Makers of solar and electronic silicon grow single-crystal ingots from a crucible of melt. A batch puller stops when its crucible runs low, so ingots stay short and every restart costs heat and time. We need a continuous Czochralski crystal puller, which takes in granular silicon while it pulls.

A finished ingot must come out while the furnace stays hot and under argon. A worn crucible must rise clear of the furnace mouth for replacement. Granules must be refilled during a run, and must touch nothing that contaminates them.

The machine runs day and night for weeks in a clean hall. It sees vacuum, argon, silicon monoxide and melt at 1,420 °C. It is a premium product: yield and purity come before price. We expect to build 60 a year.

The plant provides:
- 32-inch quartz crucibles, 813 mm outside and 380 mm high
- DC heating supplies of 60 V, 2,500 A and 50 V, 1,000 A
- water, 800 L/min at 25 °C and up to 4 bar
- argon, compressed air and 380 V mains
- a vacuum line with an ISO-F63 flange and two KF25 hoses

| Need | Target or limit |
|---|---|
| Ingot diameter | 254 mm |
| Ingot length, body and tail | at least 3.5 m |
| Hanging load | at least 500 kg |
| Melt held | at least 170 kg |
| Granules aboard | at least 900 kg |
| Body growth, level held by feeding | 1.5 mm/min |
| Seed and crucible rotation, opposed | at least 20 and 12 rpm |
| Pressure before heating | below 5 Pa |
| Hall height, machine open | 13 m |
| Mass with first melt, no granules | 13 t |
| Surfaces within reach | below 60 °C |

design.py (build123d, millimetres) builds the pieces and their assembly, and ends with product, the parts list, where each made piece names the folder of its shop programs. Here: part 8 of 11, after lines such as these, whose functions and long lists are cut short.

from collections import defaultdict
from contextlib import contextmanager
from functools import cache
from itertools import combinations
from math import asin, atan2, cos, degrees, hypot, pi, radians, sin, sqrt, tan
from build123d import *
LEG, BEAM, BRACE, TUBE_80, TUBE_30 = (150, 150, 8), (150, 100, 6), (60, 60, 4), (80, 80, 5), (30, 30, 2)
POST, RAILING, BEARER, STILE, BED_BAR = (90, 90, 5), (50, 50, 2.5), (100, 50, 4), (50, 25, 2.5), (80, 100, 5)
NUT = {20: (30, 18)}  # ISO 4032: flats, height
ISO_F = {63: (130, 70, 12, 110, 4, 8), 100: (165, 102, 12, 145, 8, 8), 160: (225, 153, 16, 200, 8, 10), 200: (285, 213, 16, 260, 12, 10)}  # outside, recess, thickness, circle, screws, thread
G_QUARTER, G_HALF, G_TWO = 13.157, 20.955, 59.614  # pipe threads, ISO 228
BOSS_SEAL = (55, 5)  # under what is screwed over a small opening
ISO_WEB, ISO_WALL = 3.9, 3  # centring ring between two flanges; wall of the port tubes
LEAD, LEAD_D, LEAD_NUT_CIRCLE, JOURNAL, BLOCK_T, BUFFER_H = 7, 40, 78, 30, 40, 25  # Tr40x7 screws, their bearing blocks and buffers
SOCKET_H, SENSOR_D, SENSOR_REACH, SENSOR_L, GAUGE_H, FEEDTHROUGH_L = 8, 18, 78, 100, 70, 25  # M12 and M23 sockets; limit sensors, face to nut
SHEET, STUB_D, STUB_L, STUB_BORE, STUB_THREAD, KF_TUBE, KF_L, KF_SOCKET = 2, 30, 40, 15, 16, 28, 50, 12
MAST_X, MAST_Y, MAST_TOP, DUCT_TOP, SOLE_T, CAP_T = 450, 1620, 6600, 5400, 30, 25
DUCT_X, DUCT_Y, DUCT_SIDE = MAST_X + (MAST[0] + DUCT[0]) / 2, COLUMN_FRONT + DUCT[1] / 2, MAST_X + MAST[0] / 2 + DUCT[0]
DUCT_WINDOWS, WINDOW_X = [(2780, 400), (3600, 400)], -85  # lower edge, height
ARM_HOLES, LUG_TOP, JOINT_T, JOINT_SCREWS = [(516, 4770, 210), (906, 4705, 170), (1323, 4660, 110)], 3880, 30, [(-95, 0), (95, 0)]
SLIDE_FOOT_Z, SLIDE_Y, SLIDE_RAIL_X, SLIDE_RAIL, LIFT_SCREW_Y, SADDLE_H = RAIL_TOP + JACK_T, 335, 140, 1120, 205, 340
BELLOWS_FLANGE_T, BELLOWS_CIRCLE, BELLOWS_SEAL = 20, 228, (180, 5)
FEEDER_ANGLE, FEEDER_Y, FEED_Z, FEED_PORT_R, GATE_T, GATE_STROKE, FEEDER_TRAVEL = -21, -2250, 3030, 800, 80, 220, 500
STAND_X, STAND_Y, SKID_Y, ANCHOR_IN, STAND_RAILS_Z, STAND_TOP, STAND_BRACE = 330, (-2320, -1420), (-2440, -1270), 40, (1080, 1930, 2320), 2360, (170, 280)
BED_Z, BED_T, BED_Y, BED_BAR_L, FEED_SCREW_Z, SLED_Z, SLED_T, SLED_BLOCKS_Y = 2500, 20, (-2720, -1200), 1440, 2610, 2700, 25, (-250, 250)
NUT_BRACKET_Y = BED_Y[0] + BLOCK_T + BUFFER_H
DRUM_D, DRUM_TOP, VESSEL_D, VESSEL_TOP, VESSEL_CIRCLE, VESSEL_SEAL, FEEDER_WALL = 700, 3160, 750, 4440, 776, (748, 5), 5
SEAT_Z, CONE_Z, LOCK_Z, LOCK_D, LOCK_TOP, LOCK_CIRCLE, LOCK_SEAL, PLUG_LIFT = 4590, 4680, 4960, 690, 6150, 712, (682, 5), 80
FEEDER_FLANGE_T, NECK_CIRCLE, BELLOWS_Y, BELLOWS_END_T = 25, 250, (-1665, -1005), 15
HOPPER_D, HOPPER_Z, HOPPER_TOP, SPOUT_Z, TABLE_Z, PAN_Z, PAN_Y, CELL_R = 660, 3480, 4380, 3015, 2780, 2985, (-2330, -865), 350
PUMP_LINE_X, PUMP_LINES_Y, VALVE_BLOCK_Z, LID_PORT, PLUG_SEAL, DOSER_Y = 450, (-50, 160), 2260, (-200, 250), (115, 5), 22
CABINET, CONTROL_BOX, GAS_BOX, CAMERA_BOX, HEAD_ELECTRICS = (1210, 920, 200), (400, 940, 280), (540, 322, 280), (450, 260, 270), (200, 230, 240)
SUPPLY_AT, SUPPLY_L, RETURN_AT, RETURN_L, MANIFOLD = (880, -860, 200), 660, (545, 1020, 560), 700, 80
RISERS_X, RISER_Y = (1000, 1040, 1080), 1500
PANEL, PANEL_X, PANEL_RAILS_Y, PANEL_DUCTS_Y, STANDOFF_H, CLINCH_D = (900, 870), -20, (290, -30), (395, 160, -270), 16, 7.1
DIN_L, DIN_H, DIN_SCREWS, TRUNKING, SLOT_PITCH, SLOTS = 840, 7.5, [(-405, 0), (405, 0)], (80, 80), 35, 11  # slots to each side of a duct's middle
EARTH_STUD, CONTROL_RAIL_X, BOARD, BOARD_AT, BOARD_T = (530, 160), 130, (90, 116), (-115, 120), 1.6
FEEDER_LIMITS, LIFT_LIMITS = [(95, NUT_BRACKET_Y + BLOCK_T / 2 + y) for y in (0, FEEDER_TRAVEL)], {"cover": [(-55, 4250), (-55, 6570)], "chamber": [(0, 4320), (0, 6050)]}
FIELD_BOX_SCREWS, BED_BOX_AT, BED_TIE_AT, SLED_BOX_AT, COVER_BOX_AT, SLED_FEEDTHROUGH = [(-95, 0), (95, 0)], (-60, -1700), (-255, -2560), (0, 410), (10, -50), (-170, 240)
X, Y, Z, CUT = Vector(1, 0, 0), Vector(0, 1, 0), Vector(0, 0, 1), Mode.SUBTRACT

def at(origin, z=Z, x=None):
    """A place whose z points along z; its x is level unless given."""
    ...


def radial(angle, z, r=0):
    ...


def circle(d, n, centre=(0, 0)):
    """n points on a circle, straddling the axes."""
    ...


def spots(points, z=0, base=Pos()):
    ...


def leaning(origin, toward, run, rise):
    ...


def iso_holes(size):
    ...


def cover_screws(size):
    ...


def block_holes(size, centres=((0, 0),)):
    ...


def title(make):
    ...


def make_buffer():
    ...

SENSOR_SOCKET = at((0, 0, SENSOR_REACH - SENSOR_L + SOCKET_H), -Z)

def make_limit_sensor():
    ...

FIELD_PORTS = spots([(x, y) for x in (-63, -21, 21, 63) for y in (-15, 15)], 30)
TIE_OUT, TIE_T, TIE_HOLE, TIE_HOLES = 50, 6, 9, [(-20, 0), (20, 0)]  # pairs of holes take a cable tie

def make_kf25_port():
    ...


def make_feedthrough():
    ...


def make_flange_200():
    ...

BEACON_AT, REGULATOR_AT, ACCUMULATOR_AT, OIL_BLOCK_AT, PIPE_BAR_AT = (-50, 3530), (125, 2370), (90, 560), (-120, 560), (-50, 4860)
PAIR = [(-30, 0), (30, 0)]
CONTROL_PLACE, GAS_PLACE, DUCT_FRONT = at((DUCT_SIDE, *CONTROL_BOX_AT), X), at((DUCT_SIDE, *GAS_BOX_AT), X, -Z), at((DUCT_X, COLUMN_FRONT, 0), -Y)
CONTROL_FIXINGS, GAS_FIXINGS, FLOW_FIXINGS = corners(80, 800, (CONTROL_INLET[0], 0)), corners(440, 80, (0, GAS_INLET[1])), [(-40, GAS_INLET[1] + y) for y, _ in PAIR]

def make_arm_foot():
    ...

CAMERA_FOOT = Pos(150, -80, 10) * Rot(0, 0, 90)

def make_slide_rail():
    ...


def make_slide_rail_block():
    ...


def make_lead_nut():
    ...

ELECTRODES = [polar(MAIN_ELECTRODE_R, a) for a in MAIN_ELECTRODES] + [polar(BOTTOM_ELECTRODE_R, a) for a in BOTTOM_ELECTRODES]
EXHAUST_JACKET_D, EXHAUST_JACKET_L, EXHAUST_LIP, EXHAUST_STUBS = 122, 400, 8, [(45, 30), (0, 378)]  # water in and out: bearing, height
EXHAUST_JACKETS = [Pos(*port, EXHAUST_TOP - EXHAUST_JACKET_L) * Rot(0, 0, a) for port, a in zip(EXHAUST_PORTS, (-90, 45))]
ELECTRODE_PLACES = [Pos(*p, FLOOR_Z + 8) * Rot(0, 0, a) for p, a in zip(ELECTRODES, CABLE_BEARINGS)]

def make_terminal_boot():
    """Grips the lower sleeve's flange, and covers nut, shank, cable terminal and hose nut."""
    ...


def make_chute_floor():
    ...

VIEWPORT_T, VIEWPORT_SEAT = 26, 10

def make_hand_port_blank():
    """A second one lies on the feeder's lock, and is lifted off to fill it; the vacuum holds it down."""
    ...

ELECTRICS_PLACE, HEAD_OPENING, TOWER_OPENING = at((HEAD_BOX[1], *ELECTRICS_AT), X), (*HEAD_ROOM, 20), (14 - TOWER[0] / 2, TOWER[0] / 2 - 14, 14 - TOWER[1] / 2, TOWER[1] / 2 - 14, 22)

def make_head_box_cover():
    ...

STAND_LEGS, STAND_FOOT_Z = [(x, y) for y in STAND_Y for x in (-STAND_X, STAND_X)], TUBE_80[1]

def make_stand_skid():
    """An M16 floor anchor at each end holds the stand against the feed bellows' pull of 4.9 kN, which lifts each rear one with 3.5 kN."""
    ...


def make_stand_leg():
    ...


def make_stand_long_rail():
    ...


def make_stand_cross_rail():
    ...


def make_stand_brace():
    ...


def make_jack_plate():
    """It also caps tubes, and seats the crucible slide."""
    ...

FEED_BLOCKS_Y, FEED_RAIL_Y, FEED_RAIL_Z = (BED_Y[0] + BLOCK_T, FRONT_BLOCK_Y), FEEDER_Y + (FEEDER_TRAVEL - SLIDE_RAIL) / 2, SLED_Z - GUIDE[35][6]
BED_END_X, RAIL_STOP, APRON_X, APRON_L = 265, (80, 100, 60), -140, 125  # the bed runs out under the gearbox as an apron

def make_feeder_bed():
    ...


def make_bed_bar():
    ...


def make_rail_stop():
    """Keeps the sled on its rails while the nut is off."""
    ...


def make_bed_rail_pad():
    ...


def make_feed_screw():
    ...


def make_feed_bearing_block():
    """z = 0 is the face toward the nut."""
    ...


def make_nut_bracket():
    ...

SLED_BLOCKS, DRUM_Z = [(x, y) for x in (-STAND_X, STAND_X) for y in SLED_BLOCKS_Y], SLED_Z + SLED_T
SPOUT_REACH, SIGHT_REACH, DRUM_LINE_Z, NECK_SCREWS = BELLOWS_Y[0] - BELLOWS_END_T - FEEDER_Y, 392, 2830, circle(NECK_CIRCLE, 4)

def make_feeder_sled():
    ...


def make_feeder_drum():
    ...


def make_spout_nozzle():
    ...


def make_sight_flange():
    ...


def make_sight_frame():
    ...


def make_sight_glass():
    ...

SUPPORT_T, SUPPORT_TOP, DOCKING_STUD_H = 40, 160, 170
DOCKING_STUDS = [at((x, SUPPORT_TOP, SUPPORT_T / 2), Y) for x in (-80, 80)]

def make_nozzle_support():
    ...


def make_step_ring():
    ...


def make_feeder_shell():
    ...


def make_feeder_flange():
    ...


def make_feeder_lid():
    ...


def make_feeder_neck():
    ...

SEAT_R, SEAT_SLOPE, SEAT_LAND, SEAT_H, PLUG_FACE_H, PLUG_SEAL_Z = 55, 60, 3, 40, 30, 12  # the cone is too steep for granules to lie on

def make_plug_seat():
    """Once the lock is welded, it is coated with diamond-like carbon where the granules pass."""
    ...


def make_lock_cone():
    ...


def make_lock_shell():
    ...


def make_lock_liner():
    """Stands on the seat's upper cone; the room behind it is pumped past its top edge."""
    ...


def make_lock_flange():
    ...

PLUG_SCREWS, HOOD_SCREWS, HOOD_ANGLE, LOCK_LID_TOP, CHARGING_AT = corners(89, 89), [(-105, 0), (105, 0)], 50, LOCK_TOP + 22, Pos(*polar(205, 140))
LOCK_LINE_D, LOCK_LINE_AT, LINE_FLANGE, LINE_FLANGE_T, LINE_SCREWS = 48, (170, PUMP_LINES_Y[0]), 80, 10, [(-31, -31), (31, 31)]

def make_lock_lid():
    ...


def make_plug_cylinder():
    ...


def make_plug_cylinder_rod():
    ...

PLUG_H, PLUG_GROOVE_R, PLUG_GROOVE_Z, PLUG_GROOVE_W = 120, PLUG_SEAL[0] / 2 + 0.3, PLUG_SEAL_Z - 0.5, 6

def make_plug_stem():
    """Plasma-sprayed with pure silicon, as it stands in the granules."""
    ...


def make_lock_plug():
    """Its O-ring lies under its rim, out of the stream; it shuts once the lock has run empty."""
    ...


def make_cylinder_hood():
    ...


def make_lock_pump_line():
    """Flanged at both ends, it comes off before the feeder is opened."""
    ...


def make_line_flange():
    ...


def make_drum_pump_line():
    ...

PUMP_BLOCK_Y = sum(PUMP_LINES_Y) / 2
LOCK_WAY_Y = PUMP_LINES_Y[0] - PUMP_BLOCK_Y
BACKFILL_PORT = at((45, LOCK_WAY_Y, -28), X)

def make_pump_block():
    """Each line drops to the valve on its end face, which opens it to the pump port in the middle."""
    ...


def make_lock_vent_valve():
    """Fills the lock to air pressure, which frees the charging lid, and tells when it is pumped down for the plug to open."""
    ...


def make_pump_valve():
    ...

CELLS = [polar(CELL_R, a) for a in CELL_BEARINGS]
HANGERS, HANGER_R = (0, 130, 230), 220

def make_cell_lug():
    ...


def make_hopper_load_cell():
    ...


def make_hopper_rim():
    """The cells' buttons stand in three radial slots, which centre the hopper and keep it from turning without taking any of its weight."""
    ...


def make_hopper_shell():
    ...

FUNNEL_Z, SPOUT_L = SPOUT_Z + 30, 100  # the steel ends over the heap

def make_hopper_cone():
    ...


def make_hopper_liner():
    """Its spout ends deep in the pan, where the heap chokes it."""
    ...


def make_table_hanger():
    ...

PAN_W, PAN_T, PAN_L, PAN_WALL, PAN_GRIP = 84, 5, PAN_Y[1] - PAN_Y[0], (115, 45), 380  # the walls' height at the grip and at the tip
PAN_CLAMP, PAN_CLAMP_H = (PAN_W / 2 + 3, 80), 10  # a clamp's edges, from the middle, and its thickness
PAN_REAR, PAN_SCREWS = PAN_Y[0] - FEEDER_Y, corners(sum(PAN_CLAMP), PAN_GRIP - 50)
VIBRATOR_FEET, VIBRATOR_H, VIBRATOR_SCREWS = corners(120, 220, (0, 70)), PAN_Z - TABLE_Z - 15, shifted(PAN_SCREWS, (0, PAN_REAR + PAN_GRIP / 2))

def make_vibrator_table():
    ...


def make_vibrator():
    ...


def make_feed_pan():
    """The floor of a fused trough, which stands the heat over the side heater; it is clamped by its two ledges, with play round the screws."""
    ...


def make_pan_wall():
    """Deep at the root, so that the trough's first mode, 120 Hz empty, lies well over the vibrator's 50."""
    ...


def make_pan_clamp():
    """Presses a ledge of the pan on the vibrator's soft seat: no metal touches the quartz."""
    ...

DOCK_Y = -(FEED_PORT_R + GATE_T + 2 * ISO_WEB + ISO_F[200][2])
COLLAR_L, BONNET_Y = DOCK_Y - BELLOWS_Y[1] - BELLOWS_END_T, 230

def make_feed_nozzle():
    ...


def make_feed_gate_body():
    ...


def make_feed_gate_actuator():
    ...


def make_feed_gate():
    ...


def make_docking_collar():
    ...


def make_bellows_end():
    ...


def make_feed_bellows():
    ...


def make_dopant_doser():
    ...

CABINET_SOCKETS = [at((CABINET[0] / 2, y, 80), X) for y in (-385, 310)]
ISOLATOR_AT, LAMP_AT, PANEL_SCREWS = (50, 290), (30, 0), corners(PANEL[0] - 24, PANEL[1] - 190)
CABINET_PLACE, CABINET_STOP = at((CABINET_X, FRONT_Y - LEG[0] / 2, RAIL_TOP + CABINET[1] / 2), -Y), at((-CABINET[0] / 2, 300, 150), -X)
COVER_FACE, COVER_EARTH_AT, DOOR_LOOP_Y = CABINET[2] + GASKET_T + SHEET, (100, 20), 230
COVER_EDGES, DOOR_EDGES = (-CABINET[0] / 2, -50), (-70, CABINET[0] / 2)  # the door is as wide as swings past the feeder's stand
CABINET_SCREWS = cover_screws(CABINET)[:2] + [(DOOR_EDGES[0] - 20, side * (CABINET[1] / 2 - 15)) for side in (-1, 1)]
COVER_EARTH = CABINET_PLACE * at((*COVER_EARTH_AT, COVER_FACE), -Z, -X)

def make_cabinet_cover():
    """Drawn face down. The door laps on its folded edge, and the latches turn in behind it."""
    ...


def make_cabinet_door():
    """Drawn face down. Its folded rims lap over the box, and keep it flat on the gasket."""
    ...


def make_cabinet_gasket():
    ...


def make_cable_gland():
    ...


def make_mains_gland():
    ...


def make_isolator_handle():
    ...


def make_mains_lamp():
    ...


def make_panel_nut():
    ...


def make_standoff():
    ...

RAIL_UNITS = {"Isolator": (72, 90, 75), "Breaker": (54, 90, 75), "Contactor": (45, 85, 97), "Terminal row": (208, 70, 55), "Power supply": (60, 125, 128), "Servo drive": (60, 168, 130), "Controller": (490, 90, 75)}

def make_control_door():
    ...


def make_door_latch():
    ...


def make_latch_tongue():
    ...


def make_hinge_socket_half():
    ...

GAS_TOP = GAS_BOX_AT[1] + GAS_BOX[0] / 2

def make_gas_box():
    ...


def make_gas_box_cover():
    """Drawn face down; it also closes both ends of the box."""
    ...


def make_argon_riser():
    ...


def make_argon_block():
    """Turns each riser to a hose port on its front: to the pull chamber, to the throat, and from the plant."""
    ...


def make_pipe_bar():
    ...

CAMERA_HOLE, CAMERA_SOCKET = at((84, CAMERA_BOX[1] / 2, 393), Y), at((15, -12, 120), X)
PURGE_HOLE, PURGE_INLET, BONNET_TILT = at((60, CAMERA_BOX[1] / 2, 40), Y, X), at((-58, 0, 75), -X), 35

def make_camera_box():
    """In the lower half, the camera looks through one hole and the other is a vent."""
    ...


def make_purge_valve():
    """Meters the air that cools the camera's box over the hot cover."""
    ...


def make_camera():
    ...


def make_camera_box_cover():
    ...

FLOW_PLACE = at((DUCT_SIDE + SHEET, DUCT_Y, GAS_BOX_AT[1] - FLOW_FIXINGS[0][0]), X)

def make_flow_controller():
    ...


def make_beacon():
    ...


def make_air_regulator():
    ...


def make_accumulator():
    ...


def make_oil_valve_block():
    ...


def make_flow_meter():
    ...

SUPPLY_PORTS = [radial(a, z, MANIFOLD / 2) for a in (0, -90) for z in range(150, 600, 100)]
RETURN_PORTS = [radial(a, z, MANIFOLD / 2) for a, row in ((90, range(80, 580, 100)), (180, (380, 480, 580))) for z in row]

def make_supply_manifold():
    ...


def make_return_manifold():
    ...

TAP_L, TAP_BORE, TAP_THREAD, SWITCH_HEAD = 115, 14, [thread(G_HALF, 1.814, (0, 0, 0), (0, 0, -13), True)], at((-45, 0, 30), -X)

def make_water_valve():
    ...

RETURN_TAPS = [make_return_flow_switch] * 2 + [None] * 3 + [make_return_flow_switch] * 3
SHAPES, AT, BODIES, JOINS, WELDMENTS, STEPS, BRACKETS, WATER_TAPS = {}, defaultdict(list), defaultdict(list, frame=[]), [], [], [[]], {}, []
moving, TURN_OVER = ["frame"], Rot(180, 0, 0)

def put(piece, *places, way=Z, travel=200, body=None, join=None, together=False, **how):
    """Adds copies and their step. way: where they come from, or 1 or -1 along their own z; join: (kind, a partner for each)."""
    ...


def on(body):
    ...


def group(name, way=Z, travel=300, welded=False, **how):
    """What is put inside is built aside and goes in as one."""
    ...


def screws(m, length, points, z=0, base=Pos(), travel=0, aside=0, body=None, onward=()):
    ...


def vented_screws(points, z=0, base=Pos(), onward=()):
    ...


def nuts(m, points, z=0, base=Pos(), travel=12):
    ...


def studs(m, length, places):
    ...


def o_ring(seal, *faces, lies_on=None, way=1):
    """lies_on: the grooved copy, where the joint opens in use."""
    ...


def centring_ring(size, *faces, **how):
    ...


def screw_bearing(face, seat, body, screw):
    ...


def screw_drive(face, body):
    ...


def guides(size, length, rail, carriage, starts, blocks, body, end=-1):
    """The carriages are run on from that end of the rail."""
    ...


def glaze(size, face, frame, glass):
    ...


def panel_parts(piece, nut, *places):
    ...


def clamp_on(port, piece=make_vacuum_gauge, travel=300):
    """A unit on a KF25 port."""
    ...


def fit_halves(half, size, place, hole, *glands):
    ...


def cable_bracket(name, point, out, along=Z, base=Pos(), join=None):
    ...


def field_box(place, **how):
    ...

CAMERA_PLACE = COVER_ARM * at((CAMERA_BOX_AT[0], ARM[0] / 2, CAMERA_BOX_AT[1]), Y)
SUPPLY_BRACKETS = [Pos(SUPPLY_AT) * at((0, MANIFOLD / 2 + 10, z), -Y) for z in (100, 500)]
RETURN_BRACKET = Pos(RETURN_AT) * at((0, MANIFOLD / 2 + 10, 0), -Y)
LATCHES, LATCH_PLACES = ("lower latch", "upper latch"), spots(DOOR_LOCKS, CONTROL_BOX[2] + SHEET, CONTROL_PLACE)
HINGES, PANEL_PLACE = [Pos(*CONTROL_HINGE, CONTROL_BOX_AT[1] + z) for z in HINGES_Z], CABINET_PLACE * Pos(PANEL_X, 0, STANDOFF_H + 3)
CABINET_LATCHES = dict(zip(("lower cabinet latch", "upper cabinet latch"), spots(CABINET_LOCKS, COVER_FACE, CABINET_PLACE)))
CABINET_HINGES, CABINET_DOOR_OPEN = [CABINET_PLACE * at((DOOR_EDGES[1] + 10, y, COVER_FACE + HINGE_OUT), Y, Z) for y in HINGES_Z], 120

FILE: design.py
def fit_services():
    front = DUCT_FRONT
    put(make_gas_box, GAS_PLACE, way=1)
    screws(8, 20, GAS_FIXINGS, SHEET, GAS_PLACE)
    put(make_flow_controller, FLOW_PLACE, path=[(10, 0, 0), (0, 0, -60), (280, 0, 0)])
    screws(8, 20, PAIR, 10, FLOW_PLACE)
    with group("argon risers", travel=60, welded=True):
        put(make_argon_block, Pos(DUCT_X, DUCT_Y, DUCT_TOP + 12))
        put(make_argon_riser, *[Pos(x, RISER_Y, GAS_TOP - 40) for x in RISERS_X], way=-Z)
    screws(8, 35, PAIR, DUCT_TOP + 35, Pos(DUCT_X, DUCT_Y))
    for z, h in DUCT_WINDOWS:
        put(make_flow_meter, front * Pos(WINDOW_X, z + h / 2), way=1, travel=80)
        screws(8, 20, [(WINDOW_X, z - 15), (WINDOW_X, z + h + 15)], 10, front)
    for piece, spot in ((make_beacon, BEACON_AT), (make_air_regulator, REGULATOR_AT), (make_accumulator, ACCUMULATOR_AT), (make_oil_valve_block, OIL_BLOCK_AT), (make_pipe_bar, PIPE_BAR_AT)):
        put(piece, front * Pos(*spot), way=1, travel=20)
        screws(8, 20, PAIR, 10, front * Pos(*spot), 200)
    for piece, place, ports, taps in ((make_supply_manifold, Pos(SUPPLY_AT), SUPPLY_PORTS, [make_water_valve] * len(SUPPLY_PORTS)), (make_return_manifold, at(RETURN_AT, X), RETURN_PORTS, RETURN_TAPS)):
        with group(title(piece).lower(), X):
            manifold = put(piece, place)
            for tap, q in zip(taps, ports):
                WATER_TAPS.append((*put(tap, place * q, way=1), Pos(0, 0, TAP_L), TAP_BORE) if tap else (*manifold, q, G_HALF))
    for bracket, points in (*((q, [(0, 0)]) for q in SUPPLY_BRACKETS), (RETURN_BRACKET, [(110, 0), (330, 0)])):
        screws(8, 20, points, 0, bracket * TURN_OVER)
    with on("cover"):
        field_box(CAMERA_PLACE * Pos(*COVER_BOX_AT, 10))
        fit_halves(make_camera_box, CAMERA_BOX, CAMERA_PLACE * Pos(0, 0, 10), CAMERA_HOLE, make_cable_gland)
        roof, box = place_of("Camera box-1") * PURGE_HOLE, Plane(CAMERA_PLACE)
        put(make_purge_valve, roof, travel=40)
        put(make_panel_nut, roof * TURN_OVER * Pos(0, 0, SHEET), path=[tuple(v) for v in (Z * -35, box.x_dir * -100, box.z_dir * 150)])
        put(make_camera, CAMERA_PLACE * CAMERA_FOOT, way=1, travel=280)
        screws(8, 20, PAIR, 10, CAMERA_PLACE * CAMERA_FOOT)


def fit_latches(latches):
    for name, place in latches:
        put(make_door_latch, place, way=-1, travel=40)
        put(make_latch_tongue, place, body=name, together=True)
        put(make_panel_nut, place, way=1, travel=10)


def close_boxes():
    """After the wiring."""
    for k, place in enumerate(ELECTRODE_PLACES, len(ELECTRODES) + 1):
        put(make_terminal_boot, place, join=("clamp", [f"Electrode sleeve-{k}"]), in_place="opened")
    with on("cabinet door"), group("cabinet door", turn={"at": numbers(CABINET_HINGES[0].position), "axis": [0, 0, 1], "angle": 90}, path=[(0, 0, 40), (0, -200, 0)]):
        door = put(make_cabinet_door, CABINET_PLACE * Pos(sum(DOOR_EDGES) / 2, 0, COVER_FACE) * TURN_OVER)
        put(make_hinge_socket_half, *CABINET_HINGES, way=-Y, join=("weld", door))
        cable_bracket("cabinet door", (490, DOOR_LOOP_Y, COVER_FACE - SHEET), -Z, Y, CABINET_PLACE, ("weld", door))
        put(make_standoff, COVER_EARTH, way=-1, travel=20, join=("press", door))
        screws(5, 12, [(0, 0)], STANDOFF_H, COVER_EARTH)
        put(make_cabinet_gasket, CABINET_PLACE * Pos(0, 0, CABINET[2]), way=-1, travel=30, join=("glue", door))
        panel_parts(make_isolator_handle, make_panel_nut, CABINET_PLACE * Pos(*ISOLATOR_AT, COVER_FACE))
        panel_parts(make_mains_lamp, make_panel_nut, CABINET_PLACE * Pos(*LAMP_AT, COVER_FACE))
        fit_latches(CABINET_LATCHES.items())
    put(make_cabinet_cover, CABINET_PLACE * Pos(sum(COVER_EDGES) / 2, 0, CABINET[2] + SHEET) * TURN_OVER, path=[(-25, 0, 0), (0, -40, 0)])
    screws(5, 12, CABINET_SCREWS, CABINET[2] + SHEET, CABINET_PLACE)
    with on("control door"), group("control door", path=[(0, 0, 36), (0, 17, 0), (6, 0, 0), (0, -15.5, 0), (200, 0, 0)]):
        door = put(make_control_door, CONTROL_PLACE * Pos(0, 0, CONTROL_BOX[2]))
        put(make_hinge_socket_half, *HINGES, way=X, join=("weld", door))
        fit_latches(zip(LATCHES, LATCH_PLACES))
    put(make_gas_box_cover, GAS_PLACE * Pos(0, 0, GAS_BOX[2] + SHEET) * TURN_OVER, way=-1, travel=300)
    screws(5, 12, cover_screws(GAS_BOX), GAS_BOX[2] + SHEET, GAS_PLACE)
    with on("head"):
        put(make_head_box_cover, ELECTRICS_PLACE * Pos(0, 0, HEAD_ELECTRICS[2]), way=1, travel=10)
        screws(5, 12, cover_screws(HEAD_ELECTRICS), HEAD_ELECTRICS[2] + SHEET, ELECTRICS_PLACE)
    with on("cover"):
        with group("camera box cover", Plane(CAMERA_PLACE).z_dir):
            lid = put(make_camera_box_cover, CAMERA_PLACE * Pos(0, 0, 10 + CAMERA_BOX[2]))
            put(make_mains_gland, CAMERA_PLACE * Pos(0, 20, 10 + CAMERA_BOX[2] + SHEET), way=1, travel=20, join=("snap", lid))
        screws(5, 12, cover_screws(CAMERA_BOX), 10 + CAMERA_BOX[2] + SHEET, CAMERA_PLACE)


FEEDER = Rot(0, 0, FEEDER_ANGLE)
VESSEL, ACROSS, FORWARD = FEEDER * Pos(0, FEEDER_Y), Plane(FEEDER).x_dir, Plane(FEEDER).y_dir
FEED_NUT = FEEDER * at((0, NUT_BRACKET_Y, FEED_SCREW_Z), Y)


def fit_feeder_stand():
    half, jacks = TUBE_80[0] / 2, [(x - 75 * x / STAND_X, y) for x, y in STAND_LEGS]
    sides, low = (-STAND_X, STAND_X), STAND_FOOT_Z / 2
    with group("feeder stand", welded=True):
        put(make_stand_skid, *[FEEDER * at((x, SKID_Y[0], low), Y) for x in sides])
        put(make_jack_plate, *[FEEDER * at((x, y, low), way) for x in sides for y, way in zip(SKID_Y, (-Y, Y))], way=1)  # these close the skids, and take hoist rings
        put(make_stand_leg, *spots(STAND_LEGS, STAND_FOOT_Z, FEEDER))
        put(make_stand_cross_rail, *[FEEDER * at((half - STAND_X, y, z), X) for y in STAND_Y for z in (low, *STAND_RAILS_Z)], way=FORWARD)
        put(make_stand_long_rail, *[FEEDER * at((x, STAND_Y[0] + half, z), Y) for x in sides for z in STAND_RAILS_Z], way=ACROSS)
        put(make_stand_brace, *[FEEDER * leaning(Vector(x, y, STAND_FOOT_Z) - way * (half + STAND_BRACE[0]), way, *STAND_BRACE)
                                for x, y in STAND_LEGS for way in (X * (x / STAND_X), Y if y == STAND_Y[1] else -Y)])
        put(make_jack_plate, *spots(jacks, STAND_TOP, FEEDER))
    studs(20, 220, spots(jacks, STAND_TOP + 222, FEEDER))
    nuts(20, jacks, BED_Z - NUT[20][1], FEEDER, 70)
    with group("feeder bed", welded=True):
        put(make_feeder_bed, VESSEL * Pos(0, 0, BED_Z))
        put(make_bed_bar, *[FEEDER * at((x, BED_Y[1] - BED_BAR_L, BED_Z + BED_T + BED_BAR[1] / 2), Y) for x in sides])
        put(make_bed_rail_pad, *[FEEDER * Pos(x, FEED_RAIL_Y, BED_Z + BED_T + BED_BAR[1]) for x in sides])
        put(make_arm_foot, *[FEEDER * at((x, BED_Y[1] - BED_BAR_L, BED_Z + BED_T + BED_BAR[1] / 2), -Y) for x in (-BED_END_X, BED_END_X)], way=1)  # end plates that brace the bars, cut as the arm's feet
        put(make_rail_stop, *spots([(x, BED_Y[1] - BED_BAR_L - JOINT_T + RAIL_STOP[1] / 2) for x in sides], BED_Z + BED_T + BED_BAR[1], FEEDER))
        cable_bracket("bed side", (-380, -1950, BED_Z + 7), -X, Y, FEEDER)
        cable_bracket("bed front", (-STAND_X - BED_BAR[0] / 2, BED_Y[1] - 30, BED_Z + BED_T + BED_BAR[1] / 2), -X, Z, FEEDER)
    put(make_limit_sensor, *spots(FEEDER_LIMITS, BED_Z, FEEDER), way=-Z, travel=90)
    field_box(FEEDER * at((*BED_BOX_AT, BED_Z), -Z))
    nuts(20, jacks, BED_Z + BED_T, FEEDER, 30)
    guides(35, SLIDE_RAIL, make_slide_rail, make_slide_rail_block, [FEEDER * Pos(x, FEED_RAIL_Y, FEED_RAIL_Z) for x in sides], [FEEDER_Y + y - FEED_RAIL_Y for y in SLED_BLOCKS_Y], "feeder", 1)


def fit_feed_block(face):
    with group(f"feed bearing {len(AT['Feed bearing block']) + 1}", -Plane(face).z_dir, 160):
        seat = put(make_feed_bearing_block, face)
        screw_bearing(face, seat[0], "feed screw", "Feed screw-1")
        put(make_buffer, face * Pos(0, 64), way=1)
    screws(12, 35, [(-55, 0), (55, 0)], 0, face * at((0, BED_Z - FEED_SCREW_Z, -BLOCK_T / 2), -Y))

def fit_feeder():
    level = lambda z: VESSEL * Pos(0, 0, z)
    gate, sight = FEEDER * at((0, -FEED_PORT_R, FEED_Z), -Y), VESSEL * radial(-90, FEED_Z, SIGHT_REACH)
    block, pan = VESSEL * Pos(PUMP_LINE_X, PUMP_BLOCK_Y, VALVE_BLOCK_Z), VESSEL * Pos(0, PAN_REAR, PAN_Z)
    grip, support = pan * Pos(0, PAN_GRIP / 2, PAN_T), VESSEL * radial(90, FEED_Z, SPOUT_REACH - SUPPORT_T)
    fit_feed_block(FEEDER * at((0, FEED_BLOCKS_Y[1], FEED_SCREW_Z), -Y))
    centring_ring(200, gate)
    put(make_feed_gate_body, gate * Pos(0, 0, ISO_WEB), way=1)
    put(make_feed_gate_actuator, gate * Pos(0, 0, ISO_WEB), together=True)
    put(make_feed_gate, gate * Pos(0, 0, ISO_WEB), body="feed gate", together=True)
    screws(10, 40, iso_holes(200), ISO_F[200][2], gate * TURN_OVER, aside=600)
    centring_ring(200, gate * Pos(0, 0, ISO_WEB + GATE_T))
    with group("feeder with bellows", path=[tuple(FORWARD * -120), (0, 0, 900)]):
        with on("feeder"), group("feeder vessel", welded=True):
            put(make_feeder_sled, level(SLED_Z))
            put(make_nut_bracket, FEED_NUT, way=-Z)
            cable_bracket("sled", (-390, 50, SLED_Z + 10), -X, Y, VESSEL)
            put(make_feeder_drum, level(DRUM_Z))
            put(make_spout_nozzle, VESSEL * radial(90, FEED_Z), way=1)
            put(make_nozzle_support, support, way=1)
            put(make_bellows_end, VESSEL * radial(90, FEED_Z, SPOUT_REACH), way=1)
            put(make_feed_nozzle, sight * Pos(0, 0, -FEED_PORT_R), way=1)  # set through the wall, cut as the tank's
            put(make_sight_flange, sight * Pos(0, 0, -ISO_F[200][2]), way=1)
            put(make_step_ring, level(DRUM_TOP))
            put(make_feeder_shell, level(DRUM_TOP + 20))
            put(make_cell_lug, *[VESSEL * at((*p, HOPPER_TOP - 50), Z, p) for p in CELLS])
            put(make_feeder_flange, level(VESSEL_TOP - FEEDER_FLANGE_T))
            put(make_drum_pump_line, VESSEL * Pos(PUMP_LINE_X, PUMP_LINES_Y[1], VALVE_BLOCK_Z), way=ACROSS)
            put(make_pump_block, block, way=-Z)
            put(make_kf25_port, block * at((45, 0, -70), X), way=1)
        with on("feeder"):
            studs(20, 220, [support * q * Pos(0, 0, DOCKING_STUD_H) for q in DOCKING_STUDS])
            for seat in DOCKING_STUDS:
                nuts(20, [(0, 0)], 0, support * seat, DOCKING_STUD_H + 5)
            field_box(VESSEL * Pos(*SLED_BOX_AT, DRUM_Z), path=[(0, 0, 20), tuple(ACROSS * -600)])
            put(make_feedthrough, VESSEL * at((*SLED_FEEDTHROUGH, SLED_Z), -Z), way=1, travel=30)
        last = put(make_feed_bellows, FEEDER * at((0, BELLOWS_Y[0], FEED_Z), Y), way=1)
        for piece, y in ((make_bellows_end, BELLOWS_Y[1]), (make_docking_collar, DOCK_Y - COLLAR_L), (make_flange_200, DOCK_Y)):
            last = put(piece, FEEDER * at((0, y, FEED_Z), Y), way=1, join=("weld", last))
        doser = put(make_kf25_port, FEEDER * Pos(0, DOCK_Y - COLLAR_L + DOSER_Y, FEED_Z + ISO_F[200][1] / 2), join=("weld", ["Docking collar-1"]))
    screws(10, 40, iso_holes(200), 0, FEEDER * at((0, DOCK_Y, FEED_Z), -Y), aside=300)
    screws(8, 35, block_holes(35, SLED_BLOCKS), DRUM_Z, VESSEL, body="feeder")
    clamp_on(*doser, make_dopant_doser, 20)
    put(make_lead_nut, FEED_NUT, way=-1, travel=620, body="feeder")
    put(make_feed_screw, FEEDER * at((0, FEED_BLOCKS_Y[1], FEED_SCREW_Z), -Y), body="feed screw", together=True)
    screws(8, 35, circle(LEAD_NUT_CIRCLE, 4), 15, FEED_NUT * TURN_OVER, body="feeder")
    fit_feed_block(FEEDER * at((0, FEED_BLOCKS_Y[0], FEED_SCREW_Z), Y))
    screw_drive(FEEDER * at((0, BED_Y[0], FEED_SCREW_Z), -Y), "feed screw")
    with on("feeder"):
        cells = put(make_hopper_load_cell, *spots(CELLS, HOPPER_TOP - 25, VESSEL))
        with group("hopper with vibrator", travel=1700):
            with group("hopper", welded=True):
                cone = put(make_hopper_cone, level(FUNNEL_Z))
                put(make_hopper_shell, level(HOPPER_Z))
                rim = put(make_hopper_rim, level(HOPPER_TOP))
                put(make_table_hanger, *[VESSEL * Rot(0, 0, a) * at((HANGER_R, 3, TABLE_Z + 15), -Y) for a in HANGERS], way=-Z)
                put(make_vibrator_table, level(TABLE_Z), way=-Z)
            put(make_hopper_liner, level(FUNNEL_Z), travel=1400, join=("rests", cone))
            put(make_vibrator, level(TABLE_Z + 15), way=FORWARD, travel=450)
            vented_screws([(x, -y) for x, y in VIBRATOR_FEET], 0, level(TABLE_Z) * TURN_OVER)
        JOINS.extend([rim[0], cell, "rests"] for cell in cells)
        with group("feed pan", welded=True, path=[(0, 0, 2), tuple(FORWARD * -1750)]):
            put(make_feed_pan, pan)
            put(make_pan_wall, *[pan * at((x, 0, PAN_T), X) for x in (-PAN_W / 2, PAN_W / 2 - PAN_T)])
            put(make_chute_floor, pan * at((0, 0, (PAN_T + PAN_WALL[0]) / 2), -Y), way=1)  # the pan's end, cut as the drop box's floor
        for side in (grip, grip * Rot(0, 0, 180)):
            put(make_pan_clamp, side, path=[(0, 0, 2), tuple(Plane(side).x_dir * 12), tuple(FORWARD * -750)])
        vented_screws(PAN_SCREWS, PAN_CLAMP_H, grip, [Z * 15, FORWARD * -800])
        glaze(200, sight, make_sight_frame, make_sight_glass)
        screws(10, 40, iso_holes(200), ISO_WEB + VIEWPORT_T, sight)
        o_ring(VESSEL_SEAL, level(VESSEL_TOP))
        with group("feeder lid", welded=True):
            put(make_feeder_lid, level(VESSEL_TOP))
            put(make_feeder_neck, level(VESSEL_TOP + FEEDER_FLANGE_T))
            port = put(make_kf25_port, level(VESSEL_TOP + FEEDER_FLANGE_T) * Pos(*LID_PORT))
        screws(10, 40, circle(VESSEL_CIRCLE, 8), VESSEL_TOP + FEEDER_FLANGE_T, VESSEL)
        clamp_on(*port)
        o_ring(BELLOWS_SEAL, level(SEAT_Z))
        with group("lock hopper", welded=True):
            put(make_plug_seat, level(SEAT_Z))
            put(make_lock_cone, level(CONE_Z))
            put(make_lock_shell, level(LOCK_Z))
            put(make_lock_flange, level(LOCK_TOP - FEEDER_FLANGE_T))
        screws(12, 35, NECK_SCREWS, 20, level(SEAT_Z) * TURN_OVER)
        put(make_lock_liner, level(SEAT_Z), travel=1600, join=("rests", ["Plug seat-1"]))
        o_ring(LOCK_SEAL, level(LOCK_TOP))
        with group("lock lid", travel=1600):
            put(make_lock_lid, level(LOCK_TOP))
            o_ring(BOSS_SEAL, level(LOCK_LID_TOP))
            put(make_plug_cylinder, level(LOCK_LID_TOP))
            put(make_plug_cylinder_rod, level(LOCK_LID_TOP), body="lock plug", together=True)
            screws(10, 140, PLUG_SCREWS, LOCK_LID_TOP + 128, VESSEL)
            put(make_plug_stem, level(SEAT_Z + PLUG_H), way=-Z, body="lock plug")
            with on("lock plug"):
                put(make_lock_plug, level(SEAT_Z), way=-Z)
                o_ring(PLUG_SEAL, level(SEAT_Z + PLUG_SEAL_Z + 0.38 * PLUG_SEAL[1]), way=-1)
            put(make_cylinder_hood, level(LOCK_LID_TOP) * Rot(0, 0, HOOD_ANGLE), travel=250)
            screws(5, 12, HOOD_SCREWS, 3, level(LOCK_LID_TOP) * Rot(0, 0, HOOD_ANGLE))
        screws(8, 35, circle(LOCK_CIRCLE, 6), LOCK_LID_TOP, VESSEL)
        o_ring(BELLOWS_SEAL, level(LOCK_LID_TOP) * CHARGING_AT, lies_on="Lock lid-1")
        put(make_hand_port_blank, level(LOCK_LID_TOP) * CHARGING_AT, travel=20, join=("rests", ["Lock lid-1"]))
        seats = level(LOCK_LID_TOP) * Pos(*LOCK_LINE_AT), block * Pos(0, LOCK_WAY_Y)
        with group("lock pump line", path=[(0, 0, 30), tuple(ACROSS * 400)]):
            line = put(make_lock_pump_line, VESSEL * Pos(0, PUMP_LINES_Y[0], LOCK_LID_TOP))
            put(make_line_flange, *seats, way=-Z, travel=20, join=("weld", line))
            o_ring(BOSS_SEAL, *[seat * TURN_OVER for seat in seats])
        for seat in seats:
            screws(8, 20, LINE_SCREWS, LINE_FLANGE_T, seat)
        put(make_lock_vent_valve, block * BACKFILL_PORT, way=1, travel=20)
        for end in (block * at((0, side * 145, -50), Y * side) for side in (-1, 1)):
            put(make_pump_valve, end, way=1)
            screws(8, 35, PAIR, 20, end)



HARNESSES, DUCT_TRUNK = [], (DUCT_X - 15, DUCT_Y + 10)
SERVO_AXES = ("feeder travel", "crucible turn", "crucible lift", "cover swing", "chamber swing", "seed turn", "seed lift")  # in the order of their drives
# Cables: kind, diameter, cores (signal, colour, amps)
SERVO = "4x1 + 2x0.5 + 2x0.25 screened servo chain cable", 11, [("U", "black", 4.5), ("V", "brown", 4.5), ("W", "grey", 4.5), ("PE", "green-yellow", 0), ("B+", "red 0.5 mm2", 0.5), ("B-", "blue 0.5 mm2", 0.5), ("E+", "white 0.25 mm2", 0.1), ("E-", "violet 0.25 mm2", 0.1)]
BUS = "4x0.75 twisted pair screened CAN chain cable", 8, [("+24V", "red", 3), ("0V", "black", 3), ("CAN_H", "white", 0.1), ("CAN_L", "blue", 0.1)]
LINK = "6x0.75 + 2x2.5 twisted pair screened cable", 13, [("+24V", "red 2.5 mm2", 8), ("0V", "black 2.5 mm2", 8), *BUS[2][2:], ("K1", "brown", 0.3), ("K2", "grey", 0.3), ("STOP1", "yellow", 0.1), ("STOP2", "orange", 0.1)]
SENSOR = "3x0.34 cable", 4.5, [("+24V", "brown", 0.1), ("0V", "blue", 0.1), ("IN", "black", 0.1)]
VALVE = "5x0.5 cable", 6, [("+24V", "brown", 0.1), ("A", "white", 1.3), ("0V", "blue", 1.3), ("B", "black", 1.3), ("C", "grey", 1.3)]
SOLENOIDS = "5x0.75 cable", 7, [("COVER_UP", "brown", 1.3), ("COVER_DOWN", "white", 1.3), ("0V", "blue", 2.6), ("CHAMBER_UP", "black", 1.3), ("CHAMBER_DOWN", "grey", 1.3)]
CONTACT = "2x0.5 cable", 5, [("A", "brown", 0.3), ("B", "blue", 0.3)]
INNER_BUS = "4x0.34 twisted pair PTFE cable", 4.5, [("+24V", "red", 2), ("0V", "black", 2), *BUS[2][2:]]
M12_PINS = {SENSOR[0]: (1, 3, 4), CONTACT[0]: (1, 4), BUS[0]: (2, 3, 4, 5), INNER_BUS[0]: (2, 3, 4, 5)}  # IEC 60947-5-2 and CiA 303-1; screens go to the plugs' shells
FUSED = ("X2 feeder", "X2 throttle", "X2 crucible down", "X2 crucible up", "X2 crucible shut")
WATER, COLUMN_WATER, OIL = ("white EPDM water hose 19x13 with swivel nuts", 19), ("black EPDM water hose 19x13 with swivel nuts", 19), ("black hydraulic hose 21x12, 160 bar", 21)
ELECTRODE_WATER, ELECTRODE_RETURN = [(f"{colour} non-conducting EPDM water hose 14x9 with swivel nuts", 14) for colour in ("white", "black")]
HEATER_CABLE = "black water-cooled flexible furnace cable", 30
HEATER_POLES = [("side heater + 1", 1250, 480, 150), ("side heater - 1", 1250, 113, 600), ("side heater + 2", 1250, -445, 300), ("side heater - 2", 1250, -555, -185),
                ("bottom heater +", 1000, 286, 450), ("bottom heater -", 1000, -500, 25)]  # by electrode: pole, amps, and where its cable turns to the rear
ARGON, LOCK_ARGON, AIR = ("grey braided PTFE hose 12x9", 12), ("grey PFA hose 6x4", 6), ("grey PU hose 6x4", 6)
PLUG_L, BEND_ROOM = {"M12": 40, "M23": 64, "pluggable": 10, "ferrule": 5, "ring": 11, "spade": 12}, 90
PHASES, COMMON_NETS = {"L1": "brown", "L2": "black", "L3": "grey"}, ("+24V", "0V", "PE", "CAN_H", "CAN_L", "K1", "K2", "STOP1", "STOP2")
MAINS = {**PHASES, "N": "blue", "PE": "green-yellow"}


def place_of(copy):
    piece, k = copy.rsplit("-", 1)
    return AT[piece][int(k) - 1]


def nearest(piece, point):
    return f"{piece}-{min(range(len(AT[piece])), key=lambda k: (AT[piece][k].position - Vector(point)).length) + 1}"


def within(base, *points):
    return [(base * Pos(*p)).position for p in points]


def numbers(vector):
    return [round(v, 3) + 0.0 for v in vector]


def harness(name, **more):
    HARNESSES.append({"name": name, "ends": {}, "holds": {}, "runs": [], "wires": [], "cables": [], **more})


def end(name, copy, by, place, **more):
    face = Plane(place_of(copy) * place)
    row = face.z_dir.cross(Vector(more["exit"])) if "exit" in more else face.x_dir
    HARNESSES[-1]["ends"][name] = {"on": copy, "by": by, "at": numbers(face.origin), "out": numbers(face.z_dir), "row": numbers(row), "fitted_in_place": True, **more}
    return name


def plug(name, copy, socket, by="M12 5", **more):
    return end(name, copy, by, socket * Pos(0, 0, SOCKET_H), keyed="label", **more)


def terminals(name, copy, side, x=0, z=35, pitch=5.2):
    """On the upper (1) or lower (-1) face of a unit on a rail."""
    return end(name, copy, "ferrule", at((x, side * RAIL_UNITS[copy.rsplit("-", 1)[0]][1] / 2, z), Y * side, X), pitch=pitch)


def open_end(name, point, out):
    HARNESSES[-1]["ends"][name] = {"by": "open", "at": numbers(point), "out": numbers(out), "fitted_in_place": True}
    return name


def fitting(name, copy, mouth, clear=0, **more):
    """A hose end on a unit's port, or against the wall of a bore so wide."""
    return end(name, copy, "fitting", mouth * (Pos(clear / 2 - 3, 0) if clear else Pos(0, 0, 2)), **more)


def socket_fitting(name, place, **more):
    return fitting(name, nearest("Threaded socket", place.position), Pos(0, 0, STUB_L), G_HALF, **more)


def exhaust_fitting(name, pipe, top):
    return socket_fitting(name, EXHAUST_JACKETS[pipe] * radial(*EXHAUST_STUBS[top], EXHAUST_JACKET_D / 2), after="@exhaust")


def valve_tail(k):
    return fitting(f"valve {k}", *WATER_TAPS[k - 1])


def tee(name, point, along, body):
    HARNESSES[-1]["ends"][name] = {"by": "splice", "at": numbers(point), "along": numbers(along), "body": body, "fitted_in_place": True}
    return name


def fork(name, point, along, **held):
    HARNESSES[-1]["holds"][name] = {**held, "at": numbers(point), "along": numbers(along)}
    return name


def tie(name, d, behind=False, **how):
    """A bundle of that diameter on a cable bracket."""
    spot = Plane(place_of(BRACKETS[name]) * Pos(0, TIE_OUT, -d / 2 - 0.5 if behind else TIE_T + d / 2 + 0.5))
    return fork(name, spot.origin, spot.x_dir, tie=BRACKETS[name], **how)


def hold_on(copy, point, along, **how):
    return fork(f"{copy} hold {1 + sum(name.startswith(copy + ' hold') for name in HARNESSES[-1]['holds'])}", point, along, **how)


def strap(copy, point, along):
    """Hook-and-loop tape round a pipe or a member of a frame."""
    return hold_on(copy, point, along, by="tape", on=copy)


def pipe_tie(copy, point, along):
    return hold_on(copy, point, along, tie=copy)


def wall_tie(copy, place, z, **how):
    """Through a pair of holes; z: the bundle's middle over the wall's outside."""
    return hold_on(copy, *within(place, (0, 0, z)), Plane(place).y_dir, tie=copy, **how)


def plumb(z, *holds):
    return [(*HARNESSES[-1]["holds"][name]["at"][:2], z) for name in holds]


def gland(piece, place):
    copy, spot = nearest(piece, place.position), Plane(place * Pos(0, 0, 18))
    return fork(copy, spot.origin, spot.z_dir, by=copy)


def cut_length(first, *way):
    """From behind one plug to the next over the points between, with the corners rounded."""
    known = HARNESSES[-1]["ends"] | HARNESSES[-1]["holds"]
    a, b = (Vector(q["at"]) + Vector(q.get("exit") or q.get("out") or (0, 0, 0)) * PLUG_L.get(q.get("by", "tie").split()[0], 0) for q in (known[first], known[way[-1]]))
    points = [a, *map(Vector, way[:-1]), b]
    legs = [q - p for p, q in zip(points, points[1:])]
    turns = [(min(BEND_ROOM, u.length / 2, v.length / 2), radians(u.get_angle(v)) + 0.001) for u, v in zip(legs, legs[1:])]
    return round(1.005 * sum(leg.length for leg in legs) - sum(room * (2 - turn / tan(turn / 2)) for room, turn in turns)) + 2


def run(*via, **how):
    """Names of ends and holds, and the points between; a number after a name is the length of a loop that moves."""
    steps, names = [], [k for k, item in enumerate(via) if isinstance(item, str)]
    for a, b in zip(names, names[1:]):
        way = list(via[a + 1:b + 1])
        length = way.pop(0) if isinstance(way[0], int) else 0 if how.keys() & {"dressed", "in"} else cut_length(via[a], *way)
        steps += [via[a], length, *map(numbers, way[:-1])]
    HARNESSES[-1]["runs"].append({"via": [*steps, via[-1]], **how})
    return via[-1]


def dress(*via, **how):
    return run(*via, dressed=True, **how)


def ducted(duct, *via):
    return run(*via, **{"in": duct})


def comb(duct, ends, ahead=0):
    """A trunk along a wiring duct; wires join it so far ahead, cables straight. Gives its forks."""
    base, taps, z = place_of(duct), defaultdict(list), TRUNKING[1] / 2
    for name in ends:
        taps[round(Plane(base).to_local_coords(Vector(HARNESSES[-1]["ends"][name]["at"])).X / SLOT_PITCH)].append(name)
    forks = {slot: fork(f"{duct} slot {slot}", *within(base, (slot * SLOT_PITCH + ahead, 0, z)), Plane(base).x_dir) for slot in sorted(taps)}
    for slot, joint in forks.items():
        for name in taps[slot]:
            dress(name, *within(base, (slot * SLOT_PITCH, 0, z)), joint) if ahead else run(name, joint)
    ducted(duct, *forks.values())
    return forks


def pin_numbers(name, kind, first=1):
    """M12 plugs and the feedthroughs behind them have their standard's order; terminals are counted through."""
    text, _, cores = kind
    coded = name == "feedthrough" or HARNESSES[-1]["ends"].get(name, {}).get("by") == "M12 5"
    return map(str, M12_PINS[text] if coded and text in M12_PINS else range(first, first + len(cores)))


def cable(kind, source, load, nets=None, first=1):
    text, d, cores = kind
    shared = set(COMMON_NETS) - ({"+24V"} if source in FUSED else set())
    nets = nets or [net if net in shared else f"{load} {net}" for net, *_ in cores]
    rows = zip(nets, pin_numbers(source, kind), pin_numbers(load, kind, first), cores)
    HARNESSES[-1]["cables"].append({"kind": text, "d": d, "from": source, "to": load, "cores": [[net, a, b, *core[1:]] for net, a, b, core in rows]})


def hose(kind, source, *loads):
    HARNESSES[-1]["cables"] += [{"kind": kind[0], "d": kind[1], "from": source, "to": load} for load in loads]


def lone_hose(kind, *via):
    hose(kind, via[0], run(*via))


def wire(net, size, amps, *pins):
    HARNESSES[-1]["wires"] += [[net, a, b, size, amps] for a, b in zip(pins, pins[1:])]


def wire_panel():
    """Mains terminals, isolator, breaker and both contactors to the drives; the second breaker feeds the 24 V supply."""
    top, middle, z = *PANEL_DUCTS_Y[:2], STANDOFF_H + 3 + TRUNKING[1] / 2
    harness("Panel")
    for name, copy in (("Q0", "Isolator-1"), ("F1", "Breaker-1"), ("F2", "Breaker-2"), ("K1", "Contactor-1"), ("K2", "Contactor-2")):
        for way, side in ((" in", 1), (" out", -1)):
            terminals(name + way, copy, side, pitch=15 if name[0] == "K" else 18)
    coils = [terminals(f"K{k} coil", f"Contactor-{k}", 1, z=60) for k in (1, 2)]
    for name, row, side, slot in (("X1 out", 1, 1, 2), ("N", 1, -1, -2), ("PE", 1, -1, 0), ("X2 24V", 2, 1, -2), ("X2 0V", 2, 1, 0), ("X2 signals", 2, 1, 2)):
        terminals(name, f"Terminal row-{row}", side, slot * SLOT_PITCH)
    supply = terminals("G1 in", "Power supply-1", 1), terminals("G1 out", "Power supply-1", 1, z=60)
    face = lambda depth: at((0, RAIL_UNITS["Servo drive"][1] / 2, depth), Y, X)
    power = [end(f"A{k} power", f"Servo drive-{k}", "pluggable 5.08 3", face(30), keyed="coding pins", mm2=2 * 2.5) for k in range(1, 8)]
    bus = [end(f"A{k} bus", f"Servo drive-{k}", "pluggable 3.81 4", face(55), keyed="coding pins", mm2=2 * 1.5) for k in range(1, 8)]  # both plugs have twin entries
    upper = comb("Wiring duct-1", ["Q0 in", "F1 in", "F2 in", "K1 in", "K2 in", *coils, "X1 out"], 25)
    lower = comb("Wiring duct-2", ["Q0 out", "F1 out", "F2 out", "K1 out", "K2 out", "N", "PE", "X2 24V", "X2 0V", "X2 signals", *supply, *power, *bus], 25)
    dress(upper[10], *within(CABINET_PLACE, (440, top, z), (440, middle, z)), lower[10], cover="spiral")
    run(end("X1 mains", "Terminal row-1", "ferrule", Pos(2 * SLOT_PITCH, -26, 48), pitch=5.2), *within(CABINET_PLACE, (330, 264, 140), (500, 60, 130), (480, -200, 120), (480, -385, 80)),
        gland("Mains gland", CABINET_PLACE * CABINET_SOCKETS[0]), open_end("plant", *within(CABINET_PLACE, (860, -385, 80)), -X))
    dress(end("stop", "Stop button-1", "ferrule", at((0, 0, -30), -Z), pitch=4, after="@power cabinet"), *within(CABINET_PLACE, (-480, 300, 150), (-470, middle, z)), lower[-SLOTS])
    door = hold_on("Cabinet door-1", *within(CABINET_PLACE, (200, 110, COVER_FACE - SHEET - 5)), X, by="tape", on="Cabinet door-1", after="@cabinet door")
    run(end("lamp", "Mains lamp-1", "ferrule", at((0, 11, -22), Y), pitch=6), *within(CABINET_PLACE, (30, 110, 190)), door)
    run(end("cover earth", nearest("Standoff", COVER_EARTH.position), "ring M5", at((0, 0, STANDOFF_H), Y, Z)), *within(CABINET_PLACE, (100, 110, 192)), door)
    run(door, *within(CABINET_PLACE, (470, 110, 185)), tie("cabinet door", 9, after="@cabinet door"), 440, *within(CABINET_PLACE, (480, 400, 155), (550, 400, 60)), tie("cabinet side", 9, after="@panel"),
        *within(CABINET_PLACE, (550, middle + 5, 60), (420, middle, z)), lower[10], cover="spiral")
    dress(end("earth", nearest("Standoff", *within(PANEL_PLACE, EARTH_STUD)), "ring M5", at((0, 0, STANDOFF_H), -X, Z)), *within(CABINET_PLACE, (470, middle, STANDOFF_H), (430, middle, z)), lower[10])
    cable(("5x4 grey rubber cable", 19, [(net, colour, 10 * (net != "PE")) for net, colour in MAINS.items()]), "plant", "X1 mains", MAINS)
    for k, (net, colour) in enumerate(list(MAINS.items())[:4], 1):
        wire(net, "4 mm2 " + colour, 10, f"X1 out.{k}", f"Q0 in.{k}")
    for k, ((net, colour), drives) in enumerate(zip(PHASES.items(), (power[:2], power[2:5], power[5:])), 1):
        wire(net + " on", "4 mm2 " + colour, 8.5, f"Q0 out.{k}", f"F1 in.{k}")
        wire(net + " fused", "2.5 mm2 " + colour, 8.5, f"F1 out.{k}", f"K1 in.{k}")
        wire(net + " K1", "2.5 mm2 " + colour, 8.5, f"K1 out.{k}", f"K2 in.{k}")
        for pin, (name, source, shade, amps) in enumerate(((net + " drives", "K2 out", colour, 8.5), ("N on", "N", "blue", 8.5), ("PE", "PE", "green-yellow", 0)), 1):
            wire(name, "2.5 mm2 " + shade, amps, f"{source}.{k}", *[f"{drive}.{pin}" for drive in drives])
    wire("N on", "4 mm2 blue", 10, "Q0 out.4", "N.5")
    wire("L1 on", "4 mm2 brown", 2, "Q0 out.1", "F2 in.1")
    wire("L1 supply", "1.5 mm2 brown", 2, "F2 out.1", "G1 in.1")
    wire("N on", "1.5 mm2 blue", 2, "N.4", "G1 in.2")
    wire("PE", "1.5 mm2 green-yellow", 0, "PE.4", "G1 in.3")
    wire("PE", "4 mm2 green-yellow", 0, "PE.5", "earth.1")
    wire("PE", "2.5 mm2 green-yellow", 0, "PE.6", "cover earth.1")
    for pin, (net, row, colour) in enumerate((("+24V", "X2 24V", "red"), ("0V", "X2 0V", "black")), 1):
        wire(net, "2.5 mm2 " + colour, 10, f"G1 out.{pin}", row + ".1")
        wire(net, "1.5 mm2 " + colour, 3, row + ".2", *[f"{drive}.{pin}" for drive in bus[::-1]])
        wire(net, "1.5 mm2 " + colour, 0.1, row + ".3", f"lamp.{pin}")
    for k, (net, colour, amps) in enumerate(BUS[2][2:], 1):
        wire(net, "0.5 mm2 " + colour, amps, f"X2 signals.{k}", *[f"{drive}.{k + 2}" for drive in bus[::-1]])
        wire(f"K{k}", "0.75 mm2 brown", 0.3, f"X2 signals.{k + 2}", f"K{k} coil.1")
        wire("0V", "0.75 mm2 black", 0.3, f"X2 0V.{k + 3}", f"K{k} coil.2")
        wire("+24V", "1.5 mm2 red", 0.1, f"X2 24V.{k + 3}", f"stop.{2 * k - 1}")
        wire(f"STOP{k}", "1.5 mm2 yellow", 0.1, f"stop.{2 * k}", f"X2 signals.{k + 4}")


def motor_plug(axis, copy, socket, **more):
    cable(SERVO, "drive of " + axis, plug(axis, copy, socket, "M23 8", **more))
    return axis


def limit(name, k, source, **more):
    cable(SENSOR, source, plug(name, f"Limit sensor-{k}", SENSOR_SOCKET, **more))
    return name


def gauge(name, k, source):
    cable(SENSOR, source, plug(name, f"Vacuum gauge-{k}", Pos(0, 0, GAUGE_H)))
    return name


def field_ports(name, copy, count, hold=None, **more):
    """Plugs on a field box, whose cables gather beyond its -x end."""
    base = place_of(copy)
    hold = hold or fork(name, *within(base, (-160, 0, 135)), Plane(base).x_dir)
    return [run(hold, *within(base * port, (0, 0, 120)), plug(f"{name} {k}", copy, port, **more)) for k, port in enumerate(FIELD_PORTS[:count], 1)]
